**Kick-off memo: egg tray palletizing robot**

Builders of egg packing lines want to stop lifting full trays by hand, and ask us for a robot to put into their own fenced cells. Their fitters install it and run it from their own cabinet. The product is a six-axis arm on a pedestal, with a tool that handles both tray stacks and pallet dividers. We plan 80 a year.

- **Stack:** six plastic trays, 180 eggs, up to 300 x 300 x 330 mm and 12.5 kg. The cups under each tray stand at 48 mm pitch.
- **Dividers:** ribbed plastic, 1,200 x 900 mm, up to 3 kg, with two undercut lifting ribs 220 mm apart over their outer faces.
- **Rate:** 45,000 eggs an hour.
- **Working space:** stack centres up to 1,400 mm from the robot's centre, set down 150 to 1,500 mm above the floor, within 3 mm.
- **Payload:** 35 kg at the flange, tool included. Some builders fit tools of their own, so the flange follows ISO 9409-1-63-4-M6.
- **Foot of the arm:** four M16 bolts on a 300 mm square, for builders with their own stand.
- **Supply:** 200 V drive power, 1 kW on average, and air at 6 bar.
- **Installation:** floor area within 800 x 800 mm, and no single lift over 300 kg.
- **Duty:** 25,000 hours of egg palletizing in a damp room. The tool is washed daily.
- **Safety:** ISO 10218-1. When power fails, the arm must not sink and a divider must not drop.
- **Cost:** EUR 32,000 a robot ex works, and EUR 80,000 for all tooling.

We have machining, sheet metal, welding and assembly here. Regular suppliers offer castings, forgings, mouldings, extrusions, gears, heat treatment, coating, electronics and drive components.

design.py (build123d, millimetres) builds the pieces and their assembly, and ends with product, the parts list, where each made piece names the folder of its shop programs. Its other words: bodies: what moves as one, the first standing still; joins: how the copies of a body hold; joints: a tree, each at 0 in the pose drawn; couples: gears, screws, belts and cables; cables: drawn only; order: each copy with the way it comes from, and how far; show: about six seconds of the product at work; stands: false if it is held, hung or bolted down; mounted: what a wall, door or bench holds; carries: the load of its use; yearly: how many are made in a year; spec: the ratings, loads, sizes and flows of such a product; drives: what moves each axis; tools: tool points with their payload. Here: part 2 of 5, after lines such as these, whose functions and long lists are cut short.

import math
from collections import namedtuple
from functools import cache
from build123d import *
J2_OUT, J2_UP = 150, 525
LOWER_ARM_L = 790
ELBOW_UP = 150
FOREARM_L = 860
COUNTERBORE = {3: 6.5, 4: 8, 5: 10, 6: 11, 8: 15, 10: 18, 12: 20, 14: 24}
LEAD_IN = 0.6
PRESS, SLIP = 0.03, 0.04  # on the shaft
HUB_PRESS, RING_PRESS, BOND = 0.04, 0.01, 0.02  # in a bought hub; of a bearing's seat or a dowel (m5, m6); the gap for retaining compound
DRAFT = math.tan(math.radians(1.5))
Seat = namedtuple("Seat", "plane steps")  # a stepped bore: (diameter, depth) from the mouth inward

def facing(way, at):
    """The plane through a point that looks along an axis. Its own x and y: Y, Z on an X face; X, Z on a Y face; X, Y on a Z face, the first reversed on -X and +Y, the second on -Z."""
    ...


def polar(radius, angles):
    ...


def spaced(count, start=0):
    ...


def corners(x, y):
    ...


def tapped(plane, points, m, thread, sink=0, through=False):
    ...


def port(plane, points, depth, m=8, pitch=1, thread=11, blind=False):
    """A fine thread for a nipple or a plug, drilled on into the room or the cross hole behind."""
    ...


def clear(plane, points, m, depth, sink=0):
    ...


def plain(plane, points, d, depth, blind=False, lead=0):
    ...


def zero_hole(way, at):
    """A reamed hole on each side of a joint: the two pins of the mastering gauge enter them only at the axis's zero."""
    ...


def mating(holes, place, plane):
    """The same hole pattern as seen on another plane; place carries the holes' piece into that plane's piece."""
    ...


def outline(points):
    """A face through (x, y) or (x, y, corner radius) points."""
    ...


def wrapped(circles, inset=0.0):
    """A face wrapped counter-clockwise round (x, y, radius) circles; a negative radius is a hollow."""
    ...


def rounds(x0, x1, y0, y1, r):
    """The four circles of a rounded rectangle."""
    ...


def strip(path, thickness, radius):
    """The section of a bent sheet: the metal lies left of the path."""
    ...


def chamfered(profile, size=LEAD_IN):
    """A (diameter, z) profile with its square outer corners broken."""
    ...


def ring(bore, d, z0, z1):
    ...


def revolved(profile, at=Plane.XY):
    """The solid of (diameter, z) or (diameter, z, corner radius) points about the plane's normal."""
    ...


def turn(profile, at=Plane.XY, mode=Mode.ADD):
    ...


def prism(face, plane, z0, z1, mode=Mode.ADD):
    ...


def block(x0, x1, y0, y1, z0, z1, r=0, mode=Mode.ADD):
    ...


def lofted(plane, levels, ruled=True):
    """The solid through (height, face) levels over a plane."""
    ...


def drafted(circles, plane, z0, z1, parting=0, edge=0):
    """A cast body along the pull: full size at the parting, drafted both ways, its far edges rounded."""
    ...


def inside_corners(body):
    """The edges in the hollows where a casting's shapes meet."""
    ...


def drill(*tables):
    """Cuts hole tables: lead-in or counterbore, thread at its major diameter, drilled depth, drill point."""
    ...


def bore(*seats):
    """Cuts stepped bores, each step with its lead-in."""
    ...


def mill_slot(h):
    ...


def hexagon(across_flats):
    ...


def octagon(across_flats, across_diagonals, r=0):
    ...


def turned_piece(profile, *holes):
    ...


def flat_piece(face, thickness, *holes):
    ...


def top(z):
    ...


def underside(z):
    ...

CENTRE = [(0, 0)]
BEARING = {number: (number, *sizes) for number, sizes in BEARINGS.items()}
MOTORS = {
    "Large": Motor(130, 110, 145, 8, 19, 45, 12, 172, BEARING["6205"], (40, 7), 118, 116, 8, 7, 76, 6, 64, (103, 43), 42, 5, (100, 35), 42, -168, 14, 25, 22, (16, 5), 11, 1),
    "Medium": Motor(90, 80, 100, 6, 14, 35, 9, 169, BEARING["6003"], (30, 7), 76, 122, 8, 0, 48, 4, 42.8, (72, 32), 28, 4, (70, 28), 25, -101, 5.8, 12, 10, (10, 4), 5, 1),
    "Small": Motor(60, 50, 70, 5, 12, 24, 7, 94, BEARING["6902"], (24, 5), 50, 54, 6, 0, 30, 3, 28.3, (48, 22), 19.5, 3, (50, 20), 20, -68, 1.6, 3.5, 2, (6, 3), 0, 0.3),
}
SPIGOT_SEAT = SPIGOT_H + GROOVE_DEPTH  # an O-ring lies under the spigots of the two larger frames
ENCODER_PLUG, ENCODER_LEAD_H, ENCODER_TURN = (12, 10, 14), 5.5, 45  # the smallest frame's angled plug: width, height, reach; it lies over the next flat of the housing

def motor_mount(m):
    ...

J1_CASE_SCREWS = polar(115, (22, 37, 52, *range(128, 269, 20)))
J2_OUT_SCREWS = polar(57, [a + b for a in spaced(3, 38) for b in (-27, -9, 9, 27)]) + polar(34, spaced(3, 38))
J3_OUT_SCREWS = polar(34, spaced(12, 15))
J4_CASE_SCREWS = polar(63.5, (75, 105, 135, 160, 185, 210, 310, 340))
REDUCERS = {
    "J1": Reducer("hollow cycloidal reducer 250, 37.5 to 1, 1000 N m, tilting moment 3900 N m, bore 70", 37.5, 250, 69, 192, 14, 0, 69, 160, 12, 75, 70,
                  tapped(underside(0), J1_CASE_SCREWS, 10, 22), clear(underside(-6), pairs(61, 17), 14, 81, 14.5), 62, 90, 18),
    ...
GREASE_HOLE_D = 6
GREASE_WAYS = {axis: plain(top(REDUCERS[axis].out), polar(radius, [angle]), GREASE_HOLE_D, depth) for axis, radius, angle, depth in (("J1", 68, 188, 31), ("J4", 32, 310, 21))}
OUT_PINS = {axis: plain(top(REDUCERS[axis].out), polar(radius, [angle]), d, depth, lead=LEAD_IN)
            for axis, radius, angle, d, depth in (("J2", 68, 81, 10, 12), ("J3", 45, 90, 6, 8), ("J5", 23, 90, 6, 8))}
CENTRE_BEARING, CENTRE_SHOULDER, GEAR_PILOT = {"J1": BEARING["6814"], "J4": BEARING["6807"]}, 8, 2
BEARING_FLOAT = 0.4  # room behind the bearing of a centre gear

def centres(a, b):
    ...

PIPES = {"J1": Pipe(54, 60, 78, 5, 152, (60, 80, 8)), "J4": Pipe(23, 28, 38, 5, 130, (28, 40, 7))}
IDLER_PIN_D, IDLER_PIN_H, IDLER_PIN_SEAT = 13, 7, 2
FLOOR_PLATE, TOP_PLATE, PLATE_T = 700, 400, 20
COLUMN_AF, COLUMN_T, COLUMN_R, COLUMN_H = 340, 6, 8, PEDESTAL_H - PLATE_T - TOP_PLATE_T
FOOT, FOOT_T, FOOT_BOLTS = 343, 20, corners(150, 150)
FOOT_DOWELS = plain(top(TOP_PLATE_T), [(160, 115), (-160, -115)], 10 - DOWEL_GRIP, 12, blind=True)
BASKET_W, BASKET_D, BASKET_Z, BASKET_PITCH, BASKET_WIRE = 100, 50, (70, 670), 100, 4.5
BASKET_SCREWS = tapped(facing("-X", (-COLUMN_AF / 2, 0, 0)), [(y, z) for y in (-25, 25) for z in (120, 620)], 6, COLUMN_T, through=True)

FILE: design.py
def make_column_half(tapped_for_basket=False):
    path = [(0, COLUMN_AF / 2), *[p[:2] for p in octagon(COLUMN_AF, COLUMN_AF)[3:7]], (0, -COLUMN_AF / 2)]
    return flat_piece(strip(path, COLUMN_T, COLUMN_R), COLUMN_H, *[BASKET_SCREWS] * tapped_for_basket)


def make_cable_basket():
    """Wire-mesh cable tray with two fixing tabs, on the column's rear flat."""
    back, w = -COLUMN_AF / 2, BASKET_WIRE
    with BuildPart() as basket:
        for z in range(BASKET_Z[0], BASKET_Z[1] + 1, BASKET_PITCH):
            with BuildLine(Plane.XY.offset(z)) as hoop:
                FilletPolyline((back - BASKET_D - w, -BASKET_W / 2), (back - w, -BASKET_W / 2), (back - w, BASKET_W / 2), (back - BASKET_D - w, BASKET_W / 2), radius=8)
            with BuildSketch(Plane(hoop.line @ 0, z_dir=hoop.line % 0)):
                Circle(w / 2)
            sweep(path=hoop.wire())
        for x, y in [(back - BASKET_D, s * (BASKET_W / 2 + 3)) for s in (-1, 1)] + [(back - 24, s * (BASKET_W / 2 + 3)) for s in (-1, 1)] + [(back - 3, s * 38) for s in (-1, 1)]:
            turn(ring(0, w, BASKET_Z[0] - 6, BASKET_Z[1] + 6), Plane((x, y, 0)))
        for z in sorted({z for _, z in BASKET_SCREWS.points}):
            block(back - 2, back, -38, 38, z - 10, z + 10)
        drill(clear(BASKET_SCREWS.plane.offset(2), BASKET_SCREWS.points, 6, 2))
    return basket.part


def make_floor_anchor():
    """What stands above the floor of an M16 anchor: stud, washer and nut."""
    with BuildPart() as anchor:
        turn(chamfered(ring(0, 16, -PLATE_T, 30), 1))
        turn(ring(0, 30, 0, 3))
        prism(hexagon(24), Plane.XY, 3, 18)
    return anchor.part


# ================================================================ base
BASE_H, BASE_WALL, BASE_ROOF = 240, 12, 35
BASE_D = (364, 304)  # at the foot, at the top
REAR_BOX = rounds(-158, -20, -136, 136, 26)
REAR_BOX_H, REAR_FACE, REAR_FACE_Z = 220, -150, 26
REAR_WINDOW = rounds(-80, 80, 50, 180, 12)
STOP_POST, STOP_H, STOP_FOOT, STOP_SINK = (127, 145, -10, 10), 18, rounds(107, 145, -36, 36, 8), 18  # the foot lies sunk in the base
J1_SEAT = facing("-Z", (0, 0, 312))
BASE_SEAT = Seat(top(BASE_H), [(REDUCERS["J1"].hub, 3), (PIPES["J1"].collar, 3 + PIPES["J1"].collar_h), (PIPES["J1"].d, BASE_ROOF)])
BASE_REDUCER_HOLES = tapped(top(BASE_H - 3), mating(REDUCERS["J1"].out_holes, J1_SEAT.location, top(0)), 14, 21)  # blind, so that no grease runs down the threads
BASE_FIXTURE_HOLES = plain(top(BASE_H), polar(105, spaced(4, 45)), 6.8, BASE_ROOF)  # under the reducer; they hold the casting on the mill
STOP_SCREWS = clear(top(BASE_H), [(122, -23), (122, 23)], 10, STOP_SINK, 10.5)
BASE_STOP_HOLES = tapped(top(BASE_H - STOP_SINK), STOP_SCREWS.points, 10, BASE_ROOF - STOP_SINK, through=True)
BASE_DOWEL, BASE_SLOT = (plain(underside(0), [p], round(FOOT_DOWELS.d), FOOT_DOWELS.depth + 2, True, LEAD_IN) for p in mating(FOOT_DOWELS, Location(), underside(0)))
# The arm is lifted and shipped on four swivel eyes M10 in the foot, 400 kg each in any direction. Without its tool, and with J1 at 0, J2 at -40 and J3 at 80,
# its 240 kg stand within 30 of the J1 axis. The eyes come out once it is bolted down
BASE_LIFTING_HOLES = tapped(underside(0), corners(121, 157), 10, FOOT_T, through=True)
# The grease inlet and drain of J1, under the reducer's lowest point
BASE_GREASE_WAY = plain(top(BASE_H - 3), mating(GREASE_WAYS["J1"], J1_SEAT.location, top(0)), GREASE_HOLE_D, 18, blind=True)
GREASE_AT = BASE_GREASE_WAY.plane.from_local_coords((*BASE_GREASE_WAY.points[0], 1 - BASE_GREASE_WAY.depth))
BASE_GREASE_PORT = port(facing("-X", (REAR_FACE, GREASE_AT.Y, GREASE_AT.Z)), CENTRE, round(GREASE_AT.X - REAR_FACE), blind=True)
BASE_ZERO = zero_hole("-X", (REAR_FACE, 0, 230))
REAR_PLANE = facing("-X", (REAR_FACE, 0, 0))
BASE_PLATE_HOLES = tapped(REAR_PLANE, [(x, 115 + z) for x, z in corners(93, 72)], 5, 11)
BASE_EARTH_HOLES = tapped(REAR_PLANE, [(114, 75), (-114, 75), (-114, 112)], 5, 10)  # for the supply's earth lead, and for the straps to the pedestal and the connector plate
BASE_FOOT_HOLES = clear(underside(0), FOOT_BOLTS, 16, FOOT_T)


@cache
def base_body():
    with BuildPart() as body:
        turn([(0, 0), (BASE_D[0], 0), (BASE_D[1], BASE_H, 5), (0, BASE_H)])
        add(drafted([(x + 0.5, y, r) for x, y, r in REAR_BOX], Plane.XY, 0, REAR_BOX_H, edge=8))
        fillet(inside_corners(body.part), 8)
        turn([(0, 0), (BASE_D[0] + 22, 0), (BASE_D[0] + 20, FOOT_T - 1), (BASE_D[0] - 3, FOOT_T - 1, 10), (BASE_D[0] - 16, 2 * FOOT_T), (0, 2 * FOOT_T)])
        add(drafted(rounds(REAR_BOX[2][0] - REAR_BOX[2][2], FOOT / 2, -FOOT / 2, FOOT / 2, 20), Plane.XY, 0, BASE_H + 1), mode=Mode.INTERSECT)
        add(drafted(rounds(-FOOT / 2 - 0.5, FOOT / 2 + 0.5, -FOOT / 2 - 0.5, FOOT / 2 + 0.5, 18), Plane.XY, 0, FOOT_T, edge=3))
    return body.part


@cache
def base_room():
    """The hollow under the base, for the harness."""
    with BuildPart() as room:
        turn([(0, 0), (BASE_D[0] - 2 * BASE_WALL, 0), (BASE_D[1] - BASE_WALL - 5, BASE_H - BASE_ROOF, 10), (0, BASE_H - BASE_ROOF)])
        add(drafted(rounds(REAR_FACE + 17, FOOT / 2 - BASE_WALL, BASE_WALL - FOOT / 2, FOOT / 2 - BASE_WALL, 20), Plane.XY, 0, BASE_H), mode=Mode.INTERSECT)
        add(drafted(rounds(REAR_FACE + 16.5, -40, -122, 122, 14), Plane.XY, 0, REAR_BOX_H - BASE_WALL - 4, edge=6))
    return room.part


def make_base():
    with BuildPart() as base:
        add(base_body())
        add(base_room(), mode=Mode.SUBTRACT)
        block(-FOOT, REAR_FACE, -FOOT, FOOT, REAR_FACE_Z, BASE_H, mode=Mode.SUBTRACT)
        prism(wrapped(REAR_WINDOW), REAR_PLANE, -24, 0, Mode.SUBTRACT)
        prism(wrapped(STOP_FOOT), top(BASE_H), -STOP_SINK, 0, Mode.SUBTRACT)
        bore(BASE_SEAT)
        drill(BASE_REDUCER_HOLES, BASE_FIXTURE_HOLES, BASE_STOP_HOLES, BASE_PLATE_HOLES, BASE_FOOT_HOLES, BASE_DOWEL, BASE_ZERO)
        drill(BASE_LIFTING_HOLES, BASE_EARTH_HOLES, BASE_GREASE_WAY, BASE_GREASE_PORT)
        mill_slot(BASE_SLOT)
    return base.part


GROMMET = chamfered(ring(PIPES["J1"].bore - 2, PIPES["J1"].d + 0.4, BASE_H - BASE_ROOF - 4, BASE_H - BASE_SEAT.steps[1][1] - 1), 1.2)  # keeps the harness off the bore's edge


def make_harness_grommet():
    return turned_piece(GROMMET)


# The dog under the turret meets the block one degree past each end of J1's range. Both stand in pockets, so that their screws bear no shear
# It bears the drive's peak, 18 kN, unharmed. Struck at speed, its neck yields at 56 kN, takes the loaded arm's 1.1 kJ within 9 degrees, and is then renewed.
DOG_T, DOG_HALF, DOG_FOOT, DOG_SINK, DOG_NECK, DOG_L = 20, 38, 28, 8, 16, 76
DOG_SCREWS = clear(facing("+Y", (0, DOG_FOOT, DOG_T / 2)), [(-27, 0), (27, 0)], 12, DOG_FOOT)


def make_stop_block():
    with BuildPart() as stop:
        prism(wrapped(STOP_FOOT, SLIP), top(BASE_H), -STOP_SINK, 0)
        chamfer(stop.edges().group_by(Axis.Z)[0], LEAD_IN)
        block(*STOP_POST, BASE_H, BASE_H + STOP_H, 2)
        drill(STOP_SCREWS)
    return stop.part


def dog_outline():
    tip = STOP_POST[3]
    half = [(DOG_HALF, 0, 1), (DOG_HALF, DOG_FOOT, 1), (DOG_NECK, DOG_FOOT, 1.5), (DOG_NECK, DOG_FOOT + 12), (tip, DOG_L - 14), (tip, DOG_L, 2)]
    return outline(half + [(-x, *rest) for x, *rest in half[::-1]])


def make_stop_dog():
    return flat_piece(dog_outline(), DOG_T, DOG_SCREWS)


PANEL_T, GASKET_T = 6, 1
PANEL = rounds(-103, 103, 32, 198, 6)
PLUG_AT, PLUG = (-14, 146), (113, 43, PANEL_T + 23, 62)  # size 16 B: width, height, bulkhead, hood
RELIEF_Z = -46  # the clamp of the socket's grip frame
PLUG_SCREWS = clear(top(PANEL_T + 4), [(PLUG_AT[0] + x, PLUG_AT[1] + y) for x, y in corners(51.5, 16)], 4, 4)
BATTERY_AT, BATTERY = (-38, 84), (62, 56, 34)
BATTERY_SCREWS = clear(top(PANEL_T + 3), [(BATTERY_AT[0] + x, BATTERY_AT[1]) for x in (-37, 37)], 4, 3)
AIR_INLET_AT, EARTH_AT = (68, 88), (-50, 177)
BOARD_T, STANDOFF_H, STANDOFF_STUD = 1.6, 10, 6
BATTERY_BOARD_AT, BATTERY_BOARD = (29, 87), (48, 64)
BOARD_MARGIN = 4


def board_holes(size):
    return clear(top(BOARD_T), corners(size[0] / 2 - BOARD_MARGIN, size[1] / 2 - BOARD_MARGIN), 3, BOARD_T)


PANEL_HOLES = clear(top(PANEL_T), BASE_PLATE_HOLES.points, 5, PANEL_T)
PANEL_THREADS = [tapped(top(PANEL_T), points, m, PANEL_T, through=True) for points, m in (
    (PLUG_SCREWS.points + BATTERY_SCREWS.points, 4), ([EARTH_AT], 5), ([(BATTERY_BOARD_AT[0] + x, BATTERY_BOARD_AT[1] + y) for x, y in board_holes(BATTERY_BOARD).points], 3))]
BULKHEAD_D = 14


def make_connector_plate():
    with BuildPart() as plate:
        with BuildSketch():
            add(wrapped(PANEL))
            with Locations(PLUG_AT):
                RectangleRounded(PLUG[0] - 27, PLUG[1] - 8, 2, mode=Mode.SUBTRACT)
            with Locations(BATTERY_AT):
                RectangleRounded(BATTERY[0] + 1, BATTERY[1] + 1, 2, mode=Mode.SUBTRACT)
            with Locations(AIR_INLET_AT):
                Circle(BULKHEAD_D / 2 + 0.25, mode=Mode.SUBTRACT)
        extrude(amount=PANEL_T)
        drill(PANEL_HOLES, *PANEL_THREADS)
    return plate.part


def make_plate_gasket():
    with BuildPart() as gasket:
        prism(wrapped(PANEL), Plane.XY, 0, GASKET_T)
        prism(wrapped(REAR_WINDOW), Plane.XY, 0, GASKET_T, Mode.SUBTRACT)
        drill(clear(top(GASKET_T), PANEL_HOLES.points, 5, GASKET_T))
    return gasket.part


def make_bulkhead_socket():
    (x, y), (w, h, height, _) = PLUG_AT, PLUG
    with BuildPart() as socket:
        block(x - w / 2, x + w / 2, y - h / 2, y + h / 2, PANEL_T, PANEL_T + 4, 3)
        block(x - w / 2 + 10, x + w / 2 - 10, y - h / 2 + 1, y + h / 2 - 1, PANEL_T, height, 4)
        block(x - w / 2 + 15, x + w / 2 - 15, y - h / 2 + 5, y + h / 2 - 5, RELIEF_Z - 4, height + 10, 2)
        block(x - w / 2 + 18, x + w / 2 - 18, y - h, y + h, RELIEF_Z + 4, -12, mode=Mode.SUBTRACT)
        block(x - 26, x + 26, y - 14, y + 14, RELIEF_Z - 5, RELIEF_Z + 5, 8, Mode.SUBTRACT)
        drill(PLUG_SCREWS)
    return socket.part


def make_plug_hood():
    (x, y), (w, h, height, hood) = PLUG_AT, PLUG
    with BuildPart() as plug:
        block(x - w / 2 + 10, x + w / 2 - 10, y - h / 2 + 1, y + h / 2 - 1, height, height + hood, 5)
        fillet(plug.edges().group_by(Axis.Z)[-1], 4)
        block(x - w / 2 + 15, x + w / 2 - 15, y - h / 2 + 5, y + h / 2 - 5, height, height + 10, 2, Mode.SUBTRACT)
        for dx in (-17, 17):
            prism(Pos(x + dx, y) * hexagon(27), Plane.XY, height + hood, height + hood + 8)
            turn(chamfered(ring(0, 25, height + hood, height + hood + 20), 3), Plane((x + dx, y, 0)))
    return plug.part


def make_plug_lever():
    """One of the two stirrups that lock the hood, about the plug's middle."""
    (w, h, height, _), t = PLUG, 1.2
    x, y = w / 2 - 10 + t, h / 2 - 1 + t
    with BuildPart() as lever:
        prism(strip([(x - 22, -y), (x, -y), (x, y), (x - 22, y)], t, 2), Plane.XY, height - 4, height + 4)
        for side in (-1, 1):
            block(x - 22, x - 14, *sorted((side * (y - t), side * y)), height - 14, height + 18)
    return lever.part


def make_battery_box():
    (x, y), (w, h, depth) = BATTERY_AT, BATTERY
    with BuildPart() as box:
        block(x - w / 2, x + w / 2, y - h / 2, y + h / 2, -depth, PANEL_T + 10, 3)
        block(x - w / 2 - 11, x + w / 2 + 11, y - h / 2 - 3, y + h / 2 + 3, PANEL_T, PANEL_T + 3, 4)
        drill(BATTERY_SCREWS)
    return box.part


def make_bulkhead_union():
    with BuildPart() as union:
        turn(chamfered(ring(0, BULKHEAD_D, -16, 20)))
        prism(hexagon(17), Plane.XY, PANEL_T, PANEL_T + 6)
        drill(plain(top(20), CENTRE, 8, 36))
    return union.part


def make_union_nut():
    return flat_piece(hexagon(17), 4, plain(top(4), CENTRE, BULKHEAD_D, 4))


LUG_T, LOCK_WASHER_T = 1, {5: 0.6, 6: 0.7}


def make_earth_lug():
    with BuildPart() as lug:
        prism(wrapped([(0, 0, 4.75), (0, -9, 2.8)]), Plane.XY, 0, LUG_T)
        turn(ring(0, 6.7, 8.3, 21.8), facing("-Y", (0, 0, 3.5)))
        drill(plain(top(LUG_T), CENTRE, 5.3, LUG_T))
    return lug.part


def make_serrated_washer(m):
    with BuildPart() as washer:
        with BuildSketch():
            Circle(COUNTERBORE[m] / 2)
            Circle(m * 0.53, mode=Mode.SUBTRACT)
            with PolarLocations(COUNTERBORE[m] / 2 - 0.4, 11):
                Rectangle(1.8, 0.4, mode=Mode.SUBTRACT)
        extrude(amount=LOCK_WASHER_T[m])
    return washer.part


def make_board(size):
    return flat_piece(wrapped(rounds(-size[0] / 2, size[0] / 2, -size[1] / 2, size[1] / 2, 2)), BOARD_T, board_holes(size)._replace(d=3.2))


STANDOFF_THREAD = tapped(top(STANDOFF_H), CENTRE, 3, 6)


def make_standoff():
    with BuildPart() as standoff:
        prism(hexagon(5.5), Plane.XY, 0, STANDOFF_H)
        turn(ring(0, 3, -STANDOFF_STUD, 0))
        drill(STANDOFF_THREAD)
    return standoff.part


# ================================================================ turret
ALONG = facing("+X", (0, 0, 0))
SIDE = facing("-Y", (0, 0, 0))  # the parting of the turret and the elbow casing; its z runs toward the lower arm
TURRET_Z, TABLE_D, TABLE_RIM, TABLE_SCREW_Z = J1_SEAT.origin.Z, 304, 347, 344
DOME_D, DOME_Z, PAD_Z = 210, 370, 384
BARREL_R, BARREL_Y = 121, (-100, 10)
J1_MOTOR_Y = centres("J1 pinion", "J1 centre gear")  # behind the barrel
J2_SEAT = facing("-Y", (J2_OUT, -78, J2_UP))
J2_MOTOR_SEAT = facing("-Y", (J2_OUT, BARREL_Y[1], J2_UP))
J1_MOTOR_SEAT = facing("-Z", (0, J1_MOTOR_Y, PAD_Z))
SHOULDER = [(222, 340, 24), (J2_OUT, J2_UP, BARREL_R), (70, 340, 24)]
APRON = [(60, -24, 228, 420, 20), (97, -22, 226, 412, 20), (104, -21, 208, 386, 18), (107, -20, 160, 370, 16), (110, -18, 120, 362, 15), (142, -8, 46, 349, 13)]  # depth, x from, x to, top, corner
TURRET_RIBS = {(-34, -14): [(60, 420), (82, 420), (114, 376), (116, 368)], (-67, -54): [(70, 369), (86, 369), (130, 348)]}  # x from, x to: depth and top of each level
EYE_AT, EYE_Z = (165, -6), 648
MOTOR_PAD = (-69, 69, -56, 178)  # x from, x to, y from, y to
TURRET_PAD = [(-80, -57), (2, -57, 11), (2, 44, 11), (80, 44), (80, 190), (-80, 190)]
GEAR_ROOM = (190, 356)
# Seats and screw holes of the two drives
TURRET_J1_SEAT = Seat(underside(TURRET_Z), [(REDUCERS["J1"].pilot, REDUCERS["J1"].back + 1)])
TURRET_J2_SEAT = Seat(facing("-Y", (J2_OUT, BARREL_Y[0], J2_UP)), [(REDUCERS["J2"].od + 2, 22), (REDUCERS["J2"].pilot, 53)])
TURRET_J2_MOTOR_SEAT = Seat(facing("+Y", J2_MOTOR_SEAT.origin), [(MOTORS["Large"].spigot, SPIGOT_SEAT), (60, 24)])
TURRET_J1_MOTOR_SEAT = Seat(facing("+Z", J1_MOTOR_SEAT.origin), [(MOTORS["Large"].spigot, SPIGOT_SEAT), (54, 59)])
TURRET_PIPE_SEAT = Seat(underside(GEAR_ROOM[1]), [(CENTRE_BEARING["J1"][2] + BOND, CENTRE_BEARING["J1"][3] + BEARING_FLOAT), (PIPES["J1"].seal[1], 20.5), (PIPES["J1"].d + 4, PAD_Z + 8 - GEAR_ROOM[1])])  # bearing, seal, way for the pipe
TURRET_SCREWS = clear(top(PAD_Z + 16), J1_CASE_SCREWS, 10, PAD_Z + 16 - TURRET_Z, PAD_Z + 16 - TABLE_SCREW_Z)
DOG_SEAT = Plane((-STOP_POST[0], 0, TURRET_Z + DOG_SINK), (0, 1, 0), (-1, 0, 0))
DOG_SLOT = rounds(-TABLE_D / 2 - 8, 4.5 - STOP_POST[0], -DOG_HALF - 0.1, DOG_HALF + 0.1, 4.5)
TURRET_STOP_HOLES = tapped(underside(DOG_SEAT.origin.Z), mating(DOG_SCREWS, DOG_SEAT.location, underside(TURRET_Z)), 12, 20)
TURRET_FIXTURE_HOLES = plain(underside(TURRET_Z), polar(137, (-130, -158, 158, 130, -42)), 6.6, 40)  # hold the casting on the mill
TURRET_RIM_HOLES = [port(Plane(Rot(0, 0, a) * facing("+X", (TABLE_D / 2 - 1, 0, TURRET_Z + 20)).location), CENTRE, 60) for a in (-70, -122)]  # the vents of J1, whose inlet is in the base; each on a flat
TURRET_ZEROS = [zero_hole("-X", (-TABLE_D / 2, 0, TURRET_Z + 22)), zero_hole("+X", (J2_OUT + BARREL_R - 1, -60, J2_UP))]
TURRET_J2_HOLES = tapped(J2_SEAT, REDUCERS["J2"].case_holes.points, 8, 18)
TURRET_MOTOR_HOLES = [tapped(seat.plane, motor_mount(MOTORS["Large"]).points, 8, 16) for seat in (TURRET_J1_MOTOR_SEAT, TURRET_J2_MOTOR_SEAT)]
TURRET_HOOD_HOLES = tapped(top(PAD_Z), [(-50, -48), (-50, -31)], 6, 12)
TURRET_EYE_HOLE = tapped(top(EYE_Z), [EYE_AT], 8, 16)
TURRET_GREASE_HOLES = port(facing("+Y", J2_MOTOR_SEAT.origin), [(0, 76)], 22)  # vent of J2, whose inlet is the nipple on the lower arm


@cache
def turret_body():
    with BuildPart() as body:
        turn([(0, TURRET_Z), (TABLE_D, TURRET_Z), (TABLE_D, TABLE_RIM, 8), (DOME_D + 6, TABLE_RIM + 6, 6), (DOME_D, DOME_Z, 6), (0, DOME_Z + 8)])
        for holes in TURRET_RIM_HOLES:
            prism(outline(corners(30, 30)), holes.plane, 0, 2, Mode.SUBTRACT)
        add(drafted(rounds(*MOTOR_PAD[:2], TURRET_Z + 3, PAD_Z + 7, 10), SIDE, -MOTOR_PAD[3], -MOTOR_PAD[2], edge=5))
        fillet(inside_corners(body.part), 8)
        add(drafted(SHOULDER, SIDE, -BARREL_Y[1], -BARREL_Y[0], edge=4))
        add(lofted(SIDE, [(y, wrapped(rounds(x0, x1, TURRET_Z + 5 + y * DRAFT, z1, r))) for y, x0, x1, z1, r in APRON]))
        for (x0, x1), levels in TURRET_RIBS.items():
            add(lofted(SIDE, [(y, wrapped(rounds(x0, x1, TURRET_Z + 10, z1, 4), (y - levels[0][0]) * DRAFT)) for y, z1 in levels]))
        add(drafted(rounds(EYE_AT[0] - 15, EYE_AT[0] + 15, EYE_Z - 30, EYE_Z + 3, 5), SIDE, -9, 22, edge=3))
        fillet(inside_corners(body.part).filter_by_position(Axis.Z, J2_UP, EYE_Z), 4)
    return body.part


@cache
def turret_gear_room():
    """The grease room round the centre gear, which runs on under the J2 barrel."""
    with BuildPart() as room:
        turn([(0, TURRET_Z + 14), (GEAR_ROOM[0], TURRET_Z + 14), (GEAR_ROOM[0] - 2, GEAR_ROOM[1], 4), (0, GEAR_ROOM[1])])
        prism(wrapped([(200, 350, 20), (222, 406, 12), (J2_OUT, J2_UP, -BARREL_R), (64, 420, 10), (70, 342, 12)]), SIDE, 8, 76)
    return room.part


def turret_j2_room():
    return revolved([(0, -90), (178, -90, 8), (184, 1), (0, 1)], TURRET_J2_SEAT.plane.offset(2))

def make_turret():
    with BuildPart() as turret:
        add(turret_body())
        add([turret_gear_room(), turret_j2_room()], mode=Mode.SUBTRACT)
        prism(outline(TURRET_PAD), top(PAD_Z), 0, 8, Mode.SUBTRACT)
        block(EYE_AT[0] - 20, EYE_AT[0] + 20, -26, 14, EYE_Z, EYE_Z + 10, mode=Mode.SUBTRACT)
        prism(wrapped(DOG_SLOT), top(TURRET_Z), 0, DOG_SINK, Mode.SUBTRACT)
        bore(TURRET_J1_SEAT, TURRET_J2_SEAT, TURRET_J2_MOTOR_SEAT, TURRET_J1_MOTOR_SEAT, TURRET_PIPE_SEAT)
        drill(TURRET_SCREWS, TURRET_STOP_HOLES, TURRET_J2_HOLES, *TURRET_MOTOR_HOLES, TURRET_HOOD_HOLES, TURRET_EYE_HOLE, TURRET_GREASE_HOLES, TURRET_FIXTURE_HOLES, *TURRET_RIM_HOLES, *TURRET_ZEROS)
    return turret.part


SHEET_T, SHEET_R = 2, 2
BRACKET_T = 3
BUNDLE_R = 16  # of the harness in the J1 pipe; tied tight against the hood's web, it stands on the axis, 8 clear of the bush
HOOD_X, HOOD_Y, HOOD_H = (-64, -36, 22), (-56, -BUNDLE_R, 40), 84  # over the mouth of the J1 pipe
HOOD_TIE = facing("+Y", (0, HOOD_Y[1] - BRACKET_T, PAD_Z + 24))
TIE_X, TIE_BAND, TIE_H, HARNESS_R = 12, (4.8, 1.2), 42, 19.5
BAND_IN = 1.3  # from the middle of a slot to the inside of the band
TIE_NECK = [(TIE_X - BAND_IN, 0), (TIE_X - BAND_IN, 4.5)]
HARNESS_LOOP = TIE_NECK + [(HARNESS_R, 13, 8), (HARNESS_R, TIE_H, HARNESS_R - 1)]
HOOD_LOOP = TIE_NECK + [(BUNDLE_R, 11, 8), (BUNDLE_R, BRACKET_T + 2 * BUNDLE_R, BUNDLE_R - 1)]


def tie_slots(plane, half=TIE_X):
    """The two slots of a cable tie; the plane lies on the sheet's face that is turned away from the harness, and its y runs along the harness."""
    for x in (-half, half):
        prism(wrapped([(x, -2.5, 1.5), (x, 2.5, 1.5)]), plane, -1, BRACKET_T + 1, Mode.SUBTRACT)


def make_cable_tie(half, band):
    """Through a pair of slots, and round its leads; half is one side of the loop."""
    width, thickness = band
    loop = outline(half + [(-x, *rest) for x, *rest in half[::-1]])
    with BuildPart() as tie:
        with BuildSketch(Plane.XZ):
            add(loop)
            offset(amount=thickness, kind=Kind.INTERSECTION)
            add(loop, mode=Mode.SUBTRACT)
        extrude(amount=width / 2, both=True)
    return tie.part


def make_harness_hood():
    path = [(HOOD_Y[0], PAD_Z), (HOOD_Y[1], PAD_Z), (HOOD_Y[1], PAD_Z + HOOD_H), (HOOD_Y[2], PAD_Z + HOOD_H)]
    with BuildPart() as hood:
        prism(strip(path, BRACKET_T, BRACKET_T), ALONG, HOOD_X[0], HOOD_X[2])
        block(HOOD_X[1], HOOD_X[2], HOOD_Y[0], HOOD_Y[2], PAD_Z, PAD_Z + 13, mode=Mode.SUBTRACT)
        tie_slots(HOOD_TIE)
        drill(clear(top(PAD_Z + BRACKET_T), TURRET_HOOD_HOLES.points, 6, BRACKET_T))
    return hood.part


def make_grease_nipple():
    with BuildPart() as nipple:
        turn([(0, -5.5), (8, -5.5), (8, 1), (5, 4.4), (5, 5.8), (6.5, 6.8), (6.5, 7.9), (3.2, 10.5), (0, 10.5)])
        prism(hexagon(9), Plane.XY, 0, 3)
    return nipple.part


def make_grease_plug():
    """A taper screw that lies flush in a grease port; a nipple takes its place for filling."""
    with BuildPart() as plug:
        turn(chamfered(ring(0, 8, -8, 0), 0.5))
        prism(hexagon(4), Plane.XY, -4, 0, Mode.SUBTRACT)
    return plug.part


def make_eye_bolt():
    with BuildPart() as eye:
        turn([(0, -13), (8, -13), (8, 0), (20, 0), (18, 6), (0, 6)])
        with Locations((0, 0, 18)):
            Torus(14, 4, rotation=(90, 0, 0))
    return eye.part


# ================================================================ lower arm
# Levels across the arm, from the turret outward: depth, shoulder radius, half width of the shank, elbow radius.
ARM_LEVELS = [(110, 116, 44, 72), (130, 119, 57, 77), (165, 116, 56, 75), (205, 101, 55, 70), (232, 93, 54, 62), (243, 84, 47, 54)]
ARM_PARTING, ARM_INNER, ARM_OUTER = 130, 123, 243
ARM_WALL = 8
SHOULDER_RECESS, ELBOW_RECESS = (166, 173, 4), (90, 160, 1)  # diameter, depth of the floor, draft as a multiple of the usual; the elbow's lies behind the harness
ARM_WINDOWS = (230, 410, 590)  # core holes under the cover
J3_SEAT = facing("-Y", (0, -100, 0))
ARM_J2_SEAT = Seat(facing("+Y", (0, -ARM_LEVELS[0][0], 0)), [(REDUCERS["J2"].hub, 25)])
ARM_J3_SEAT = Seat(facing("+Y", (0, -ARM_INNER, LOWER_ARM_L)), [(REDUCERS["J3"].hub, 17)])
ARM_SPOT = 2  # the milled seats of the screw rings
ARM_J2_SCREWS = clear(facing("-Y", (0, ARM_SPOT - SHOULDER_RECESS[1], 0)), J2_OUT_SCREWS, 10, 36)
ARM_J3_SCREWS = clear(facing("-Y", (0, ARM_SPOT - ELBOW_RECESS[1], LOWER_ARM_L)), J3_OUT_SCREWS, 10, 18)
# A steel ring under each group of heads spreads their 450 MPa to 170 or less on the casting: screws, the seat's two diameters, thickness
SCREW_RINGS = {"J2": (ARM_J2_SCREWS, (48, 134), 4), "J3": (ARM_J3_SCREWS, (30, 88), 4)}
ARM_SCOOPS, ARM_SCOOP_FLOOR = ([(104, 25, 7), (130, 25, 7), (130, 83, 7), (87, 83, 7)], [(74, -72, 7), (130, -72, 7), (130, -25, 7), (103, -25, 7)]), 166  # on both flanks of the hub, with a rib between
ARM_FACE = facing("-Y", (0, -ARM_OUTER, 0))
ARM_COVER_HOLES = tapped(ARM_FACE, [(x, z) for x in (-40, 40) for z in (211, 604)], 6, 16, through=True)
ARM_NIPPLE_HOLES = [port(h.plane.offset(ARM_SPOT), CENTRE, h.depth + ARM_SPOT) for h in (ARM_J2_SCREWS, ARM_J3_SCREWS)]
# In the floor of each seat, the slot for the carrier's dowel
ARM_SLOTS = {axis: plain(seat.plane.offset(-seat.steps[0][1]), mating(OUT_PINS[axis], carrier.location, seat.plane), OUT_PINS[axis].d, OUT_PINS[axis].depth + 1, lead=LEAD_IN)
             for axis, seat, carrier in (("J2", ARM_J2_SEAT, SIDE), ("J3", ARM_J3_SEAT, facing("-Y", (0, 0, LOWER_ARM_L))))}
# Behind three holes of each screw ring, threads for the screws that jack the arm off its pilot and dowel
ARM_JACK_HOLES = {axis: tapped(holes.plane, polar(radius, spaced(3, REDUCERS[axis].crank_angle)), m, holes.depth, through=True)
                  for axis, holes, radius, m in (("J2", ARM_J2_SCREWS, 57, 12), ("J3", ARM_J3_SCREWS, 23, 6))}
ARM_EARTH_HOLE = tapped(ARM_FACE, [(20, 345)], 5, ARM_WALL + 1, through=True)  # under the cover
ARM_ZEROS = [zero_hole("+X", (ARM_LEVELS[1][1], -140, 0)), zero_hole("-X", (-ARM_LEVELS[1][3], -140, LOWER_ARM_L))]
ARM_DRAINS = plain(facing("+Y", (0, -ARM_INNER, 0)), [(x, z) for x in (-15, 15) for z in (ARM_WINDOWS[0] - 25, ARM_WINDOWS[2] + 25)], 6.6, ARM_WALL + 2)  # they also hold the casting on the mill
ARM_PLUG_HOLE = tapped(ARM_FACE, [(55, LOWER_ARM_L)], 6, 13, sink=14)


def arm_outline(shoulder, half, elbow):
    flare = [(0, 0, shoulder), (half + 250, 262, -250), (half + 120, 650, -120), (0, LOWER_ARM_L, elbow)]
    return wrapped(flare + [(-x, z, r) for x, z, r in flare[2:0:-1]])


@cache
def arm_body():
    with BuildPart() as body:
        add(lofted(SIDE, [(depth, arm_outline(*sizes)) for depth, *sizes in ARM_LEVELS]))
        prism(outline([(-100, 120), (-100, 900), (-ARM_INNER, 900), (-ARM_INNER, 170)]), ALONG, -150, 150, Mode.SUBTRACT)
        prism(outline([(-182, -130), (-260, -130), (-260, 196)]), ALONG, -150, 150, Mode.SUBTRACT)
        for (d, floor, flare), z in ((SHOULDER_RECESS, 0), (ELBOW_RECESS, LOWER_ARM_L)):
            turn([(0, floor), (d, floor, 5 if z == 0 else 1.5), (d + 180 * flare * DRAFT, floor + 90), (0, floor + 90)], facing("-Y", (0, 0, z)), Mode.SUBTRACT)
        for circles in ARM_SCOOPS:
            scoop = drafted(circles, SIDE, ARM_SCOOP_FLOOR, ARM_OUTER + 1, ARM_OUTER + 1, edge=3)
            add([scoop, scoop.mirror(Plane.YZ)], mode=Mode.SUBTRACT)
    return body.part


@cache
def arm_core(prints=0):
    """The hollow of the shank, and the windows that carry its core."""
    rows = [(104, 66), (140, 62), (200, 52), (260, 47), (660, 47), (722, 49)]
    with BuildPart() as core:
        add(lofted(Plane.XY, [(z, wrapped(rounds(-half, half, ARM_WALL + 1 - ARM_OUTER + (z < 140) * 6, -ARM_INNER - ARM_WALL - 1, 12))) for z, half in rows]))
        for z in ARM_WINDOWS:
            add(lofted(SIDE, [(depth, wrapped([(0, z - 25, 22), (0, z + 25, 22)], (depth - ARM_OUTER) * DRAFT * 2)) for depth in (ARM_OUTER - 14, ARM_OUTER + 1 + prints)]))
    return core.part


def make_lower_arm():
    with BuildPart() as arm:
        add(arm_body())
        add(arm_core(), mode=Mode.SUBTRACT)
        bore(ARM_J2_SEAT, ARM_J3_SEAT)
        for holes, sizes, _ in SCREW_RINGS.values():
            turn(ring(*sizes, 0, ARM_SPOT + 1), holes.plane, Mode.SUBTRACT)
        drill(ARM_J2_SCREWS, ARM_J3_SCREWS, ARM_COVER_HOLES, *ARM_NIPPLE_HOLES, *ARM_JACK_HOLES.values(), ARM_DRAINS, ARM_PLUG_HOLE, ARM_EARTH_HOLE, *ARM_ZEROS)
        for slot in ARM_SLOTS.values():
            mill_slot(slot)
    return arm.part


def make_screw_ring(axis):
    holes, (bore_d, d), t = SCREW_RINGS[axis]
    return turned_piece(ring(bore_d + 0.6, d - 0.6, 0, t), *[clear(top(t), h.points, h.m, t) for h in (holes, ARM_JACK_HOLES[axis])])


COVER_CROWN, COVER_HALF, COVER_FLANGE, COVER_H, COVER_Z = 19, 31, 50, 24, (167, 650)  # half widths of the crown, of the hollow and over the flanges
TONGUE_HALF, TONGUE_Z, TONGUE_FLARE = 37, (110, 701), (8, 17)  # where the tongues' tips are bent outward, and how far they go out and on
COVER_SPARE_HOLES = plain(ARM_FACE.offset(SHEET_T), [(x, z + math.copysign(21, LOWER_ARM_L / 2 - z)) for x, z in ARM_COVER_HOLES.points], 4, SHEET_T)
ARM_TIES = [facing("+Y", (0, -ARM_OUTER - COVER_H, z)) for z in (124, 150, 257, 558, 666, 690)]
COVER_LOOP = TIE_NECK + [(15, 9, 4), (15, COVER_H - 1.5, 6)]


def make_harness_cover():
    crown, (out, on), (z0, z1) = SHEET_T - ARM_OUTER - COVER_H, TONGUE_FLARE, COVER_Z
    side = [(COVER_FLANGE, -ARM_OUTER), (COVER_HALF, -ARM_OUTER), (COVER_CROWN, crown)]
    neck = COVER_CROWN - 3
    waist = [(TONGUE_HALF + 1, z0 - 20), (neck, z0 - 3), (neck, z1 + 3), (TONGUE_HALF + 1, z1 + 20)]
    with BuildPart() as cover:
        prism(strip([(crown - out, TONGUE_Z[0] - on), (crown, TONGUE_Z[0]), (crown, TONGUE_Z[1]), (crown - out, TONGUE_Z[1] + on)], SHEET_T, SHEET_R), ALONG, -TONGUE_HALF, TONGUE_HALF)
        fillet(cover.edges().sort_by(SortBy.LENGTH).filter_by(lambda e: e.geom_type == GeomType.LINE and e.length < SHEET_T + 0.1 and e.center().Y < crown - out), 6)
        for s in (-1, 1):
            prism(outline([(s * x, z) for x, z in waist]), ARM_FACE, 0, COVER_H + 1, Mode.SUBTRACT)
        prism(strip(side + [(-x, y) for x, y in side[::-1]], SHEET_T, SHEET_R), Plane.XY, z0, z1)
        for plane in ARM_TIES:
            tie_slots(plane)
        drill(clear(ARM_FACE.offset(SHEET_T), ARM_COVER_HOLES.points, 6, SHEET_T), COVER_SPARE_HOLES)
    return cover.part


# ================================================================ elbow casing
ELBOW_Y, ELBOW_FRONT, ELBOW_REAR, ELBOW_TOP = (-105, 20, 95, 182), 195, 80, 225  # y: near face, J3 motor face, far face, wing
ELBOW_PROFILE = [(0, 0, 83), (124, -52, 22), (189, 17, 10), (189, 220, 10), (138, 212, 18), (14, 142, -48)]
ELBOW_BLOCK, ELBOW_WING = rounds(ELBOW_REAR - 4, ELBOW_FRONT + 3.5, 68, ELBOW_TOP + 4.5, 14), rounds(165, ELBOW_FRONT + 3.2, 48, 116, 9)
ELBOW_BLOCK_NEAR = -54  # behind the sloping flank, the block walls in the rear of the J4 grease room
ELBOW_REAR_PAD = rounds(-110, 36, -28, 95, 12)
ELBOW_POCKET = [(112, -42, 14), (152, 6, 10), (152, 50, 10), (84, 50, 10)]
ELBOW_BAY = ([(146, 44, 10), (162, 72, 10), (162, 186, 10), (132, 186, 10), (76, 98, 10), (88, 52, 10)],  # beside the J4 room, seen from the side and from the front
             [(-83, 42, 8), (-42, 42, 8), (-42, 68, 8), (0, ELBOW_UP, -76), (-84.5, 188, 6.5)])
J4_SEAT = facing("+X", (160, 0, ELBOW_UP))
J4_MOTOR_ANGLE = 30
J4_MOTOR_AT = polar(centres("J4 pinion", "J4 centre gear"), [J4_MOTOR_ANGLE])[0]
J4_MOTOR_SEAT = facing("+X", (ELBOW_REAR, J4_MOTOR_AT[0], ELBOW_UP + J4_MOTOR_AT[1]))
J3_MOTOR_SEAT = facing("-Y", (0, ELBOW_Y[1], 0))
ELBOW_FRONT_FACE, ELBOW_REAR_FACE = facing("+X", (ELBOW_FRONT, 0, ELBOW_UP)), facing("-X", (ELBOW_REAR, 0, ELBOW_UP))
ELBOW_NEAR_FACE, ELBOW_FAR_FACE = facing("-Y", (0, ELBOW_Y[0], 0)), facing("+Y", (0, ELBOW_Y[1], 0))
# Seats and screw holes of the two drives
ELBOW_J3_SEAT = Seat(ELBOW_NEAR_FACE, [(168, 5), (REDUCERS["J3"].pilot, 31)])
ELBOW_J3_MOTOR_SEAT = Seat(ELBOW_FAR_FACE, [(MOTORS["Medium"].spigot, SPIGOT_SEAT), (44, 28)])
ELBOW_J4_SEAT = Seat(ELBOW_FRONT_FACE, [(REDUCERS["J4"].od + 1, 35), (REDUCERS["J4"].pilot, 50)])
ELBOW_J4_MOTOR_SEAT = Seat(facing("-X", J4_MOTOR_SEAT.origin), [(MOTORS["Small"].spigot, 4), (38, 39)])
ELBOW_SEAL_SEAT = Seat(ELBOW_REAR_FACE, [(PIPES["J4"].seal[1], PIPES["J4"].seal[2]), (PIPES["J4"].d + 4, 9)])
J4_ROOM_L = 98
ELBOW_BEARING_SEAT = Seat(ELBOW_FRONT_FACE.offset(-J4_ROOM_L), [(CENTRE_BEARING["J4"][2], CENTRE_BEARING["J4"][3] + 1 + BEARING_FLOAT)])
ELBOW_J3_HOLES = tapped(J3_SEAT, REDUCERS["J3"].case_holes.points, 6, 15)
ELBOW_J4_SCREWS = clear(ELBOW_REAR_FACE.offset(36), [(-x, y) for x, y in J4_CASE_SCREWS], 6, 116, 83)
ELBOW_MOTOR_HOLES = [tapped(ELBOW_FAR_FACE, motor_mount(MOTORS["Medium"]).points, 6, 14), tapped(ELBOW_J4_MOTOR_SEAT.plane, polar(MOTORS["Small"].pcd / 2, spaced(4, 45 - J4_MOTOR_ANGLE)), 5, 11)]
ELBOW_SPARE_HOLES = tapped(ELBOW_FRONT_FACE, [(-72, 62), (-92, 27), (-82, 5), (72, 62)], 6, 13)  # for the user's brackets
ELBOW_WING_HOLES = plain(ELBOW_FRONT_FACE, [(68, -92), (131, -88), (168, -48)], 6.6, 34)
ELBOW_CLAMP_HOLES = tapped(ELBOW_NEAR_FACE, [(180, 25), (180, 44)], 6, 13)
ELBOW_PLUG_HOLE = port(ELBOW_NEAR_FACE, [(105, 40)], 14, 20, 1.5, 14)  # the way out for the sand of the pocket
ELBOW_GREASE_HOLES = [port(ELBOW_FAR_FACE, [(52, 0)], 32), port(facing("+Y", (130, ELBOW_Y[2], ELBOW_UP)), [(0, -35.5), (0, 35.5)], 66)]  # vent of J3; drain and vent of J4, whose inlet is in the forearm
ELBOW_FIXTURE_HOLES = plain(ELBOW_NEAR_FACE, [(112, 2), (140, 44), (114, -36)], 5, 14)  # drains of the pocket, which also hold the casting on the mill
ELBOW_TRAY_HOLES = tapped(ELBOW_FAR_FACE, [(-182, 19), (-182, 35)], 6, 13)
ELBOW_TOP_HOLES = tapped(top(ELBOW_TOP), [(165, -80), (108, 56), (182, 56)], 6, 14)
ELBOW_ZEROS = [zero_hole("-X", (-81.5, -85, 0)), zero_hole("+Y", (182, ELBOW_Y[2], ELBOW_UP))]


@cache
def elbow_body():
    with BuildPart() as body:
        add(drafted(ELBOW_PROFILE, SIDE, -ELBOW_Y[1], -ELBOW_Y[0], edge=4))
        add(drafted(ELBOW_BLOCK, SIDE, -ELBOW_Y[2], -ELBOW_BLOCK_NEAR, edge=4))
        add(drafted(ELBOW_WING, SIDE, -ELBOW_Y[3], -1, edge=3).moved(Pos(1.7, 0, 0)))
        fillet(inside_corners(body.part), 5)
    return body.part


def elbow_rooms(prints=0):
    """The J3 and J4 grease rooms and the pocket between them."""
    j3 = revolved([(0, -98), (114, -98, 8), (120, 1), (0, 1)], ELBOW_NEAR_FACE)
    j4 = revolved([(0, -J4_ROOM_L), (100, -J4_ROOM_L, 4), (100, -50), (98, -49), (98, 6 + prints), (0, 6 + prints)], ELBOW_FRONT_FACE)
    with BuildPart() as pocket:
        prism(wrapped(ELBOW_BAY[0]), SIDE, 0, 100)
        prism(wrapped(ELBOW_BAY[1]), ALONG, 0, 200, Mode.INTERSECT)
        add(lofted(SIDE, [(y, wrapped(ELBOW_POCKET, abs(y) * DRAFT)) for y in (-ELBOW_Y[1] - 4 - prints, 0, -ELBOW_Y[0] - 13)]))
    return j3, j4, pocket.part


def make_elbow_casing():
    with BuildPart() as casing:
        add(elbow_body())
        add(list(elbow_rooms()), mode=Mode.SUBTRACT)
        block(ELBOW_FRONT, 220, -120, 200, -20, 240, mode=Mode.SUBTRACT)
        block(70, 220, -120, 120, ELBOW_TOP, 240, mode=Mode.SUBTRACT)
        prism(wrapped(ELBOW_REAR_PAD), ELBOW_REAR_FACE, 0, 45, Mode.SUBTRACT)
        bore(ELBOW_J3_SEAT, ELBOW_J3_MOTOR_SEAT, ELBOW_J4_SEAT, ELBOW_J4_MOTOR_SEAT, ELBOW_SEAL_SEAT, ELBOW_BEARING_SEAT)
        drill(ELBOW_J3_HOLES, ELBOW_J4_SCREWS, *ELBOW_MOTOR_HOLES, ELBOW_SPARE_HOLES, ELBOW_WING_HOLES, ELBOW_CLAMP_HOLES, ELBOW_PLUG_HOLE, *ELBOW_GREASE_HOLES,
              ELBOW_FIXTURE_HOLES, ELBOW_TRAY_HOLES, ELBOW_TOP_HOLES, *ELBOW_ZEROS)
    return casing.part


TRAY_T, TRAY_X, TRAY_NEAR, TRAY_Z, TRAY_STEP = 5, 265, -116, (-66, -24, 8, 43), -86


def make_elbow_tray():
    with BuildPart() as tray:
        prism(strip([(148, TRAY_NEAR), (TRAY_X, TRAY_NEAR), (TRAY_X, ELBOW_Y[1] + TRAY_T), (172, ELBOW_Y[1] + TRAY_T)], TRAY_T, 1.5 * TRAY_T), Plane.XY, TRAY_Z[0], TRAY_Z[3])
        prism(outline([(-120, TRAY_Z[1]), (TRAY_STEP, TRAY_Z[1], 3), (TRAY_STEP, 50), (-120, 50)]), ALONG, 140, 270, Mode.SUBTRACT)
        prism(outline([(-60, TRAY_Z[0]), (30, TRAY_Z[0]), (30, TRAY_Z[2]), (6, TRAY_Z[2], 3)]), ALONG, 140, 270, Mode.SUBTRACT)
        prism(outline([(148, TRAY_Z[0]), (187, TRAY_Z[1]), (148, TRAY_Z[1])]), SIDE, 100, 120, Mode.SUBTRACT)
        drill(clear(ELBOW_FAR_FACE.offset(TRAY_T), ELBOW_TRAY_HOLES.points, 6, TRAY_T))
    return tray.part


CLAMP_PLATE = [(168, 14, 4), (224, 14, 6), (246, 34, 6), (246, 72, 6), (230, 88, 6), (204, 88, 4), (204, 56, 4), (168, 56, 4)]
CLAMP_TIE = facing("-Z", (227, 60, BRACKET_T))


def make_harness_clamp():
    with BuildPart() as plate:
        prism(outline(CLAMP_PLATE), Plane.XY, 0, BRACKET_T)
        tie_slots(CLAMP_TIE)
        drill(clear(top(BRACKET_T), ELBOW_CLAMP_HOLES.points, 6, BRACKET_T))
    return plate.part


def make_screw_plug():
    with BuildPart() as plug:
        turn(chamfered([(0, -14), (20, -14), (20, 0), (25, 0), (25, 4), (0, 4)]))
        prism(hexagon(10), Plane.XY, -3.5, 4, Mode.SUBTRACT)
    return plug.part


# ================================================================ forearm
NECK_X, CHEEK_GAP, CHEEK_Y, FOREARM_HALF, FOREARM_WALL = 199, 59, (-90, 74), 62, 7
# Rows along the forearm: x, near side, far side, corner radius.
FOREARM_ROWS = [(196, -63, 63, 61), (360, -63, 63, 61), (400, -67, 63, 50), (440, -76, 67, 32), (480, -86, 75, 15), (520, -93, 77, 5), (940, -93, 77, 5)]
FOREARM_ROOM = [(226, -55, 55, 53), (360, -55, 55, 53), (440, -66, 57, 30), (510, -71, 60, 18), (703, -71, 60, 18)]
NEAR_END, FAR_END_R, NOTCH_X = (900, 932, 32), 48, (738, 704)
COVER_X = (515, 572)  # where the near and the far cover begin
J5_SEAT = facing("+Y", (FOREARM_L, -88, 0))
IDLER_X = [FOREARM_L - centres("J5 gear", "J5 idler") - k * centres("J5 idler", "J5 idler") for k in range(2)]
J5_MOTOR_X = IDLER_X[1] - centres("J5 pinion", "J5 idler")
J5_MOTOR_SEAT = facing("-Y", (J5_MOTOR_X, -74, 0))
FAR_WINDOW = rounds(-J5_MOTOR_X - 40, -J5_MOTOR_X + 62, -39, 39, 11)
NEAR_FACE, FAR_FACE, NECK_FACE = facing("-Y", (0, CHEEK_Y[0], 0)), facing("+Y", (0, CHEEK_Y[1], 0)), facing("-X", (NECK_X, 0, 0))
# Seats and screw holes under the covers
SUPPORT_BEARING, SUPPORT_SEAL = BEARING["6808"], (40, 47, 4)
SUPPORT_DEPTH = 9  # of the bearing's inner face in the cheek; the sleeve places it, and it has room behind
SUPPORT_GAP = 0.3  # the outer ring finds the reducer's axis in this gap, and retaining compound then fixes it there
FOREARM_NECK_SEAT = Seat(NECK_FACE, [(REDUCERS["J4"].hub, 3), (PIPES["J4"].collar, 3 + PIPES["J4"].collar_h), (PIPES["J4"].d, 28)])
FOREARM_J5_SEAT = Seat(facing("-Y", (FOREARM_L, CHEEK_Y[0], 0)), [(REDUCERS["J5"].od + 1, 18), (REDUCERS["J5"].nose, 33)])
FOREARM_MOTOR_SEAT = Seat(facing("-Y", (J5_MOTOR_X, CHEEK_Y[0], 0)), [(MOTORS["Small"].spigot, 18)])
FOREARM_MOTOR_FACE_D = 82
FOREARM_BEARING_SEAT = Seat(facing("+Y", (FOREARM_L, CHEEK_Y[1], 0)), [(SUPPORT_BEARING[2] + SUPPORT_GAP, SUPPORT_DEPTH + BEARING_FLOAT), (SUPPORT_SEAL[1], SUPPORT_DEPTH + 0.5 + SUPPORT_SEAL[2]), (SUPPORT_SEAL[0] + 3, 17)])
FOREARM_IDLER_SEATS = [Seat(facing("-Y", (x, CHEEK_Y[0], 0)), [(IDLER_PIN_D, IDLER_PIN_SEAT)]) for x in IDLER_X]
FOREARM_IDLER_HOLES = tapped(NEAR_FACE.offset(-IDLER_PIN_SEAT), [(x, 0) for x in IDLER_X], 5, 14)
FOREARM_NECK_HOLES = tapped(NECK_FACE.offset(-3), mating(REDUCERS["J4"].out_holes, Pos(0, 0, -ELBOW_UP) * J4_SEAT.location, NECK_FACE), 8, 16)
FOREARM_J5_HOLES = tapped(FOREARM_J5_SEAT.plane.offset(-18), mating(REDUCERS["J5"].case_holes, J5_SEAT.location, FOREARM_J5_SEAT.plane), 4, 15, through=True)
FOREARM_MOTOR_HOLES = tapped(facing("+Y", J5_MOTOR_SEAT.origin), motor_mount(MOTORS["Small"]).points, 5, 10.5)
NEAR_COVER_POINTS = [(x, z) for x in (531, *range(563, 889, 65)) for z in (-55, 55)] + [(x, z) for x in (523, 922) for z in (-27, 27)]
FAR_COVER_POINTS = [(-x, z) for x in (581, 673, 765) for z in (-52, 52)] + [(-FOREARM_L - x, z) for x, z in polar(FAR_END_R - 8, (-50, 50))]
FOREARM_COVER_HOLES = [tapped(NEAR_FACE, NEAR_COVER_POINTS, 5, 12), tapped(FAR_FACE, FAR_COVER_POINTS, 4, 10)]
FOREARM_ZEROS = [zero_hole("+Y", (NECK_X + 13, FOREARM_ROWS[0][2], 0)), zero_hole("+Z", (FOREARM_L, -66, FOREARM_HALF))]
# The grease inlet of J4, on the reducer's output side
FOREARM_GREASE_WAY = plain(NECK_FACE.offset(-3), mating(GREASE_WAYS["J4"], Pos(0, 0, -ELBOW_UP) * J4_SEAT.location, NECK_FACE), GREASE_HOLE_D, 12, blind=True)
NECK_PORT_WAY = Vector(0, *GREASE_WAYS["J4"].points[0]).normalized()
FOREARM_GREASE_PORT = port(Plane(NECK_PORT_WAY * (FOREARM_ROWS[0][2] + 0.5) + Vector(NECK_X + 14, 0, 0), (1, 0, 0), NECK_PORT_WAY), CENTRE, 31.5, blind=True)
LEAD_PLATE_HOLES = tapped(FAR_FACE, [(-711, -17), (-711, 17)], 4, 9)
FOREARM_PAD = rounds(398, 440, -10, 36, 8)
FOREARM_PAD_Z = 66


def forearm_section(x, near, far, corner, half):
    lean = half * DRAFT
    points = [(far, 0), (far - lean, half, corner), (near + lean, half, corner), (near, 0), (near + lean, -half, corner), (far - lean, -half, corner)]
    return (facing("+X", (x, 0, 0)) * outline(points)).outer_wire()


def flowing(rows, half, step=20):
    """A smooth body through rows, taken at even steps."""
    count, wires = round((rows[-1][0] - rows[0][0]) / step), []
    for x in (rows[0][0] + (rows[-1][0] - rows[0][0]) * k / count for k in range(count + 1)):
        a, b = next((a, b) for a, b in zip(rows, rows[1:]) if x <= b[0] + 1e-6)
        wires.append(forearm_section(x, *(p + (q - p) * (x - a[0]) / (b[0] - a[0]) for p, q in zip(a[1:], b[1:])), half))
    return Solid.make_loft(wires)


@cache
def forearm_body():
    notch = [(z, wrapped(rounds(NOTCH_X[0] + (NOTCH_X[1] - NOTCH_X[0]) * abs(z) / 70, 1000, -CHEEK_GAP, CHEEK_GAP, 30), -abs(z) * DRAFT)) for z in (-70, 0, 70)]
    near_end = [(NEAR_END[0] - 6, 68), (NEAR_END[1], NEAR_END[2], 8), (NEAR_END[1] + 1, 0), (NEAR_END[1], -NEAR_END[2], 8), (NEAR_END[0] - 6, -68), (960, -68), (960, 68)]
    with BuildPart() as body:
        add(flowing(FOREARM_ROWS, FOREARM_HALF))
        add(lofted(Plane.XY, notch), mode=Mode.SUBTRACT)
        prism(outline(near_end), SIDE, 0, 100, Mode.SUBTRACT)
        with BuildSketch(SIDE):
            Polygon((FOREARM_L - 100, -70), (960, -70), (960, 70), (FOREARM_L - 100, 70), align=None)
            add(wrapped([(FOREARM_L, 0, FAR_END_R), (FOREARM_L - 100, 0, FOREARM_HALF + 2)]), mode=Mode.SUBTRACT)
        extrude(amount=-100, mode=Mode.SUBTRACT)
        add(drafted(FOREARM_PAD, Plane.XY, 30, FOREARM_PAD_Z, edge=2))
        fillet(inside_corners(body.part).filter_by_position(Axis.X, 0, COVER_X[0]), 4)
    return body.part


@cache
def forearm_core(prints=0):
    with BuildPart() as core:
        add(flowing(FOREARM_ROOM, FOREARM_HALF - FOREARM_WALL, 40))
        prism(wrapped(FAR_WINDOW), FAR_FACE, -25, 6 + prints)
    return core.part


def make_forearm():
    with BuildPart() as forearm:
        add(forearm_body())
        add(forearm_core(), mode=Mode.SUBTRACT)
        block(NECK_X - 10, NECK_X, -70, 70, -70, 70, mode=Mode.SUBTRACT)
        block(COVER_X[0] - 30, 950, -100, CHEEK_Y[0], -70, 70, mode=Mode.SUBTRACT)
        block(COVER_X[0] - 60, 950, CHEEK_Y[1], 90, -70, 70, mode=Mode.SUBTRACT)
        turn(ring(0, FOREARM_MOTOR_FACE_D, -8, 0), J5_MOTOR_SEAT, Mode.SUBTRACT)
        bore(FOREARM_NECK_SEAT, FOREARM_J5_SEAT, FOREARM_MOTOR_SEAT, FOREARM_BEARING_SEAT, *FOREARM_IDLER_SEATS)
        drill(FOREARM_NECK_HOLES, FOREARM_J5_HOLES, FOREARM_MOTOR_HOLES, FOREARM_IDLER_HOLES, *FOREARM_COVER_HOLES, *FOREARM_ZEROS)
        drill(FOREARM_GREASE_WAY, FOREARM_GREASE_PORT, LEAD_PLATE_HOLES)
    return forearm.part


NECK_GROMMET = chamfered(ring(PIPES["J4"].bore - 2, PIPES["J4"].d + 0.4, -FOREARM_NECK_SEAT.steps[2][1] - 3, -FOREARM_NECK_SEAT.steps[1][1] - 1), 1.2)  # where the leads leave the J4 pipe


def make_neck_grommet():
    return turned_piece(NECK_GROMMET)


# J6's two leads are short ones of their own. They are plugged to the harness and tied on a plate over the window, lie in one loose turn under the cable cover,
# and are gripped again in the wrist's sleeve. The harness's two leads are tied before their couplings, on a tab that is bent down into the window,
# so that J4's twist and their own swing end there and not in the contacts. All of this is on FAR_FACE
LEAD_PLATE_X, LEAD_PLATE_W, LEAD_PLATE_T = (718, 620), 46, 2  # its front end, and the bend
TAB_L, TAB_ANGLE, TAB_TIE = 22, 60, 15
LEAD_TAB = Pos(-LEAD_PLATE_X[1], 0, 0) * Rot(0, TAB_ANGLE, 0)  # on the tab's underside; x runs down it
SMALL_LEADS = (5, 4)  # power, encoder
COUPLING, COUPLING_X = (36, 14, 10), 650  # length, width, height
LOOP_TIE_X, LOOP_X, LOOP_R = 690, (745, 800), (28.5, 23.5)  # the tie before the loop, the centres of its two bends, the radii of its two leads
LEAD_PAIR = (sum(SMALL_LEADS) / 2, SMALL_LEADS[0], 2)  # half width, height and corner of a tie round both leads
PLATE_TIES = {name: (Plane(at * Rot(0, 0, 90)), [(half, 0), (half, LEAD_PLATE_T + height, r)])
              for name, at, half, height, r in (("Coupling tie", Pos(-COUPLING_X, 0, 0), COUPLING[1], COUPLING[2], 1), ("Loop tie", Pos(-LOOP_TIE_X, 0, 0), *LEAD_PAIR),
                                                ("Tab tie", LEAD_TAB * Pos(TAB_TIE, 0, 0), *LEAD_PAIR))}
MOTOR_TIE_Z = -42  # the tie that holds a small motor's two leads to its housing


def make_lead_plate():
    tip = (LEAD_TAB * Pos(TAB_L, 0, 0)).position
    with BuildPart() as plate:
        prism(strip([(-x, 0) for x in LEAD_PLATE_X] + [(tip.X, tip.Z)], LEAD_PLATE_T, SHEET_R), SIDE, -LEAD_PLATE_W / 2, LEAD_PLATE_W / 2)
        fillet(plate.edges().filter_by(lambda e: abs(e.length - LEAD_PLATE_T) < 1e-6), 5)
        for plane, loop in PLATE_TIES.values():
            tie_slots(plane, loop[0][0] + BAND_IN)
        drill(clear(top(LEAD_PLATE_T), LEAD_PLATE_HOLES.points, LEAD_PLATE_HOLES.m, LEAD_PLATE_T))
    return plate.part

def make_lead_coupling():
    """Plug and socket, latched together."""
    length, width, height = COUPLING
    with BuildPart() as coupling:
        prism(wrapped(rounds(-width / 2, width / 2, 0, height, 1)), ALONG, -length / 2, length / 4)
        prism(wrapped(rounds(-width / 2, width / 2, 0, height, 1), 0.8), ALONG, length / 4, length / 2)
    return coupling.part


def tied_leads():
    """Where the power and the encoder lead lie on a small motor's flats, and their radii."""
    return [(*polar((MOTORS["Small"].frame + d) / 2, [angle - 90])[0], d / 2) for d, angle in zip(SMALL_LEADS, (0, ENCODER_TURN))]


def make_motor_tie():
    width, thickness = TIE_BAND
    m = MOTORS["Small"]
    loop = tied_leads() + [(x, y, 2) for x, y in polar((m.frame / 2 - 2) / math.cos(math.pi / 8), spaced(8, -22.5)[:7])]
    with BuildPart() as tie:
        prism(wrapped(loop, -thickness), Plane.XY, MOTOR_TIE_Z - width / 2, MOTOR_TIE_Z + width / 2)
        prism(wrapped(loop), Plane.XY, MOTOR_TIE_Z - width, MOTOR_TIE_Z + width, Mode.SUBTRACT)
    return tie.part
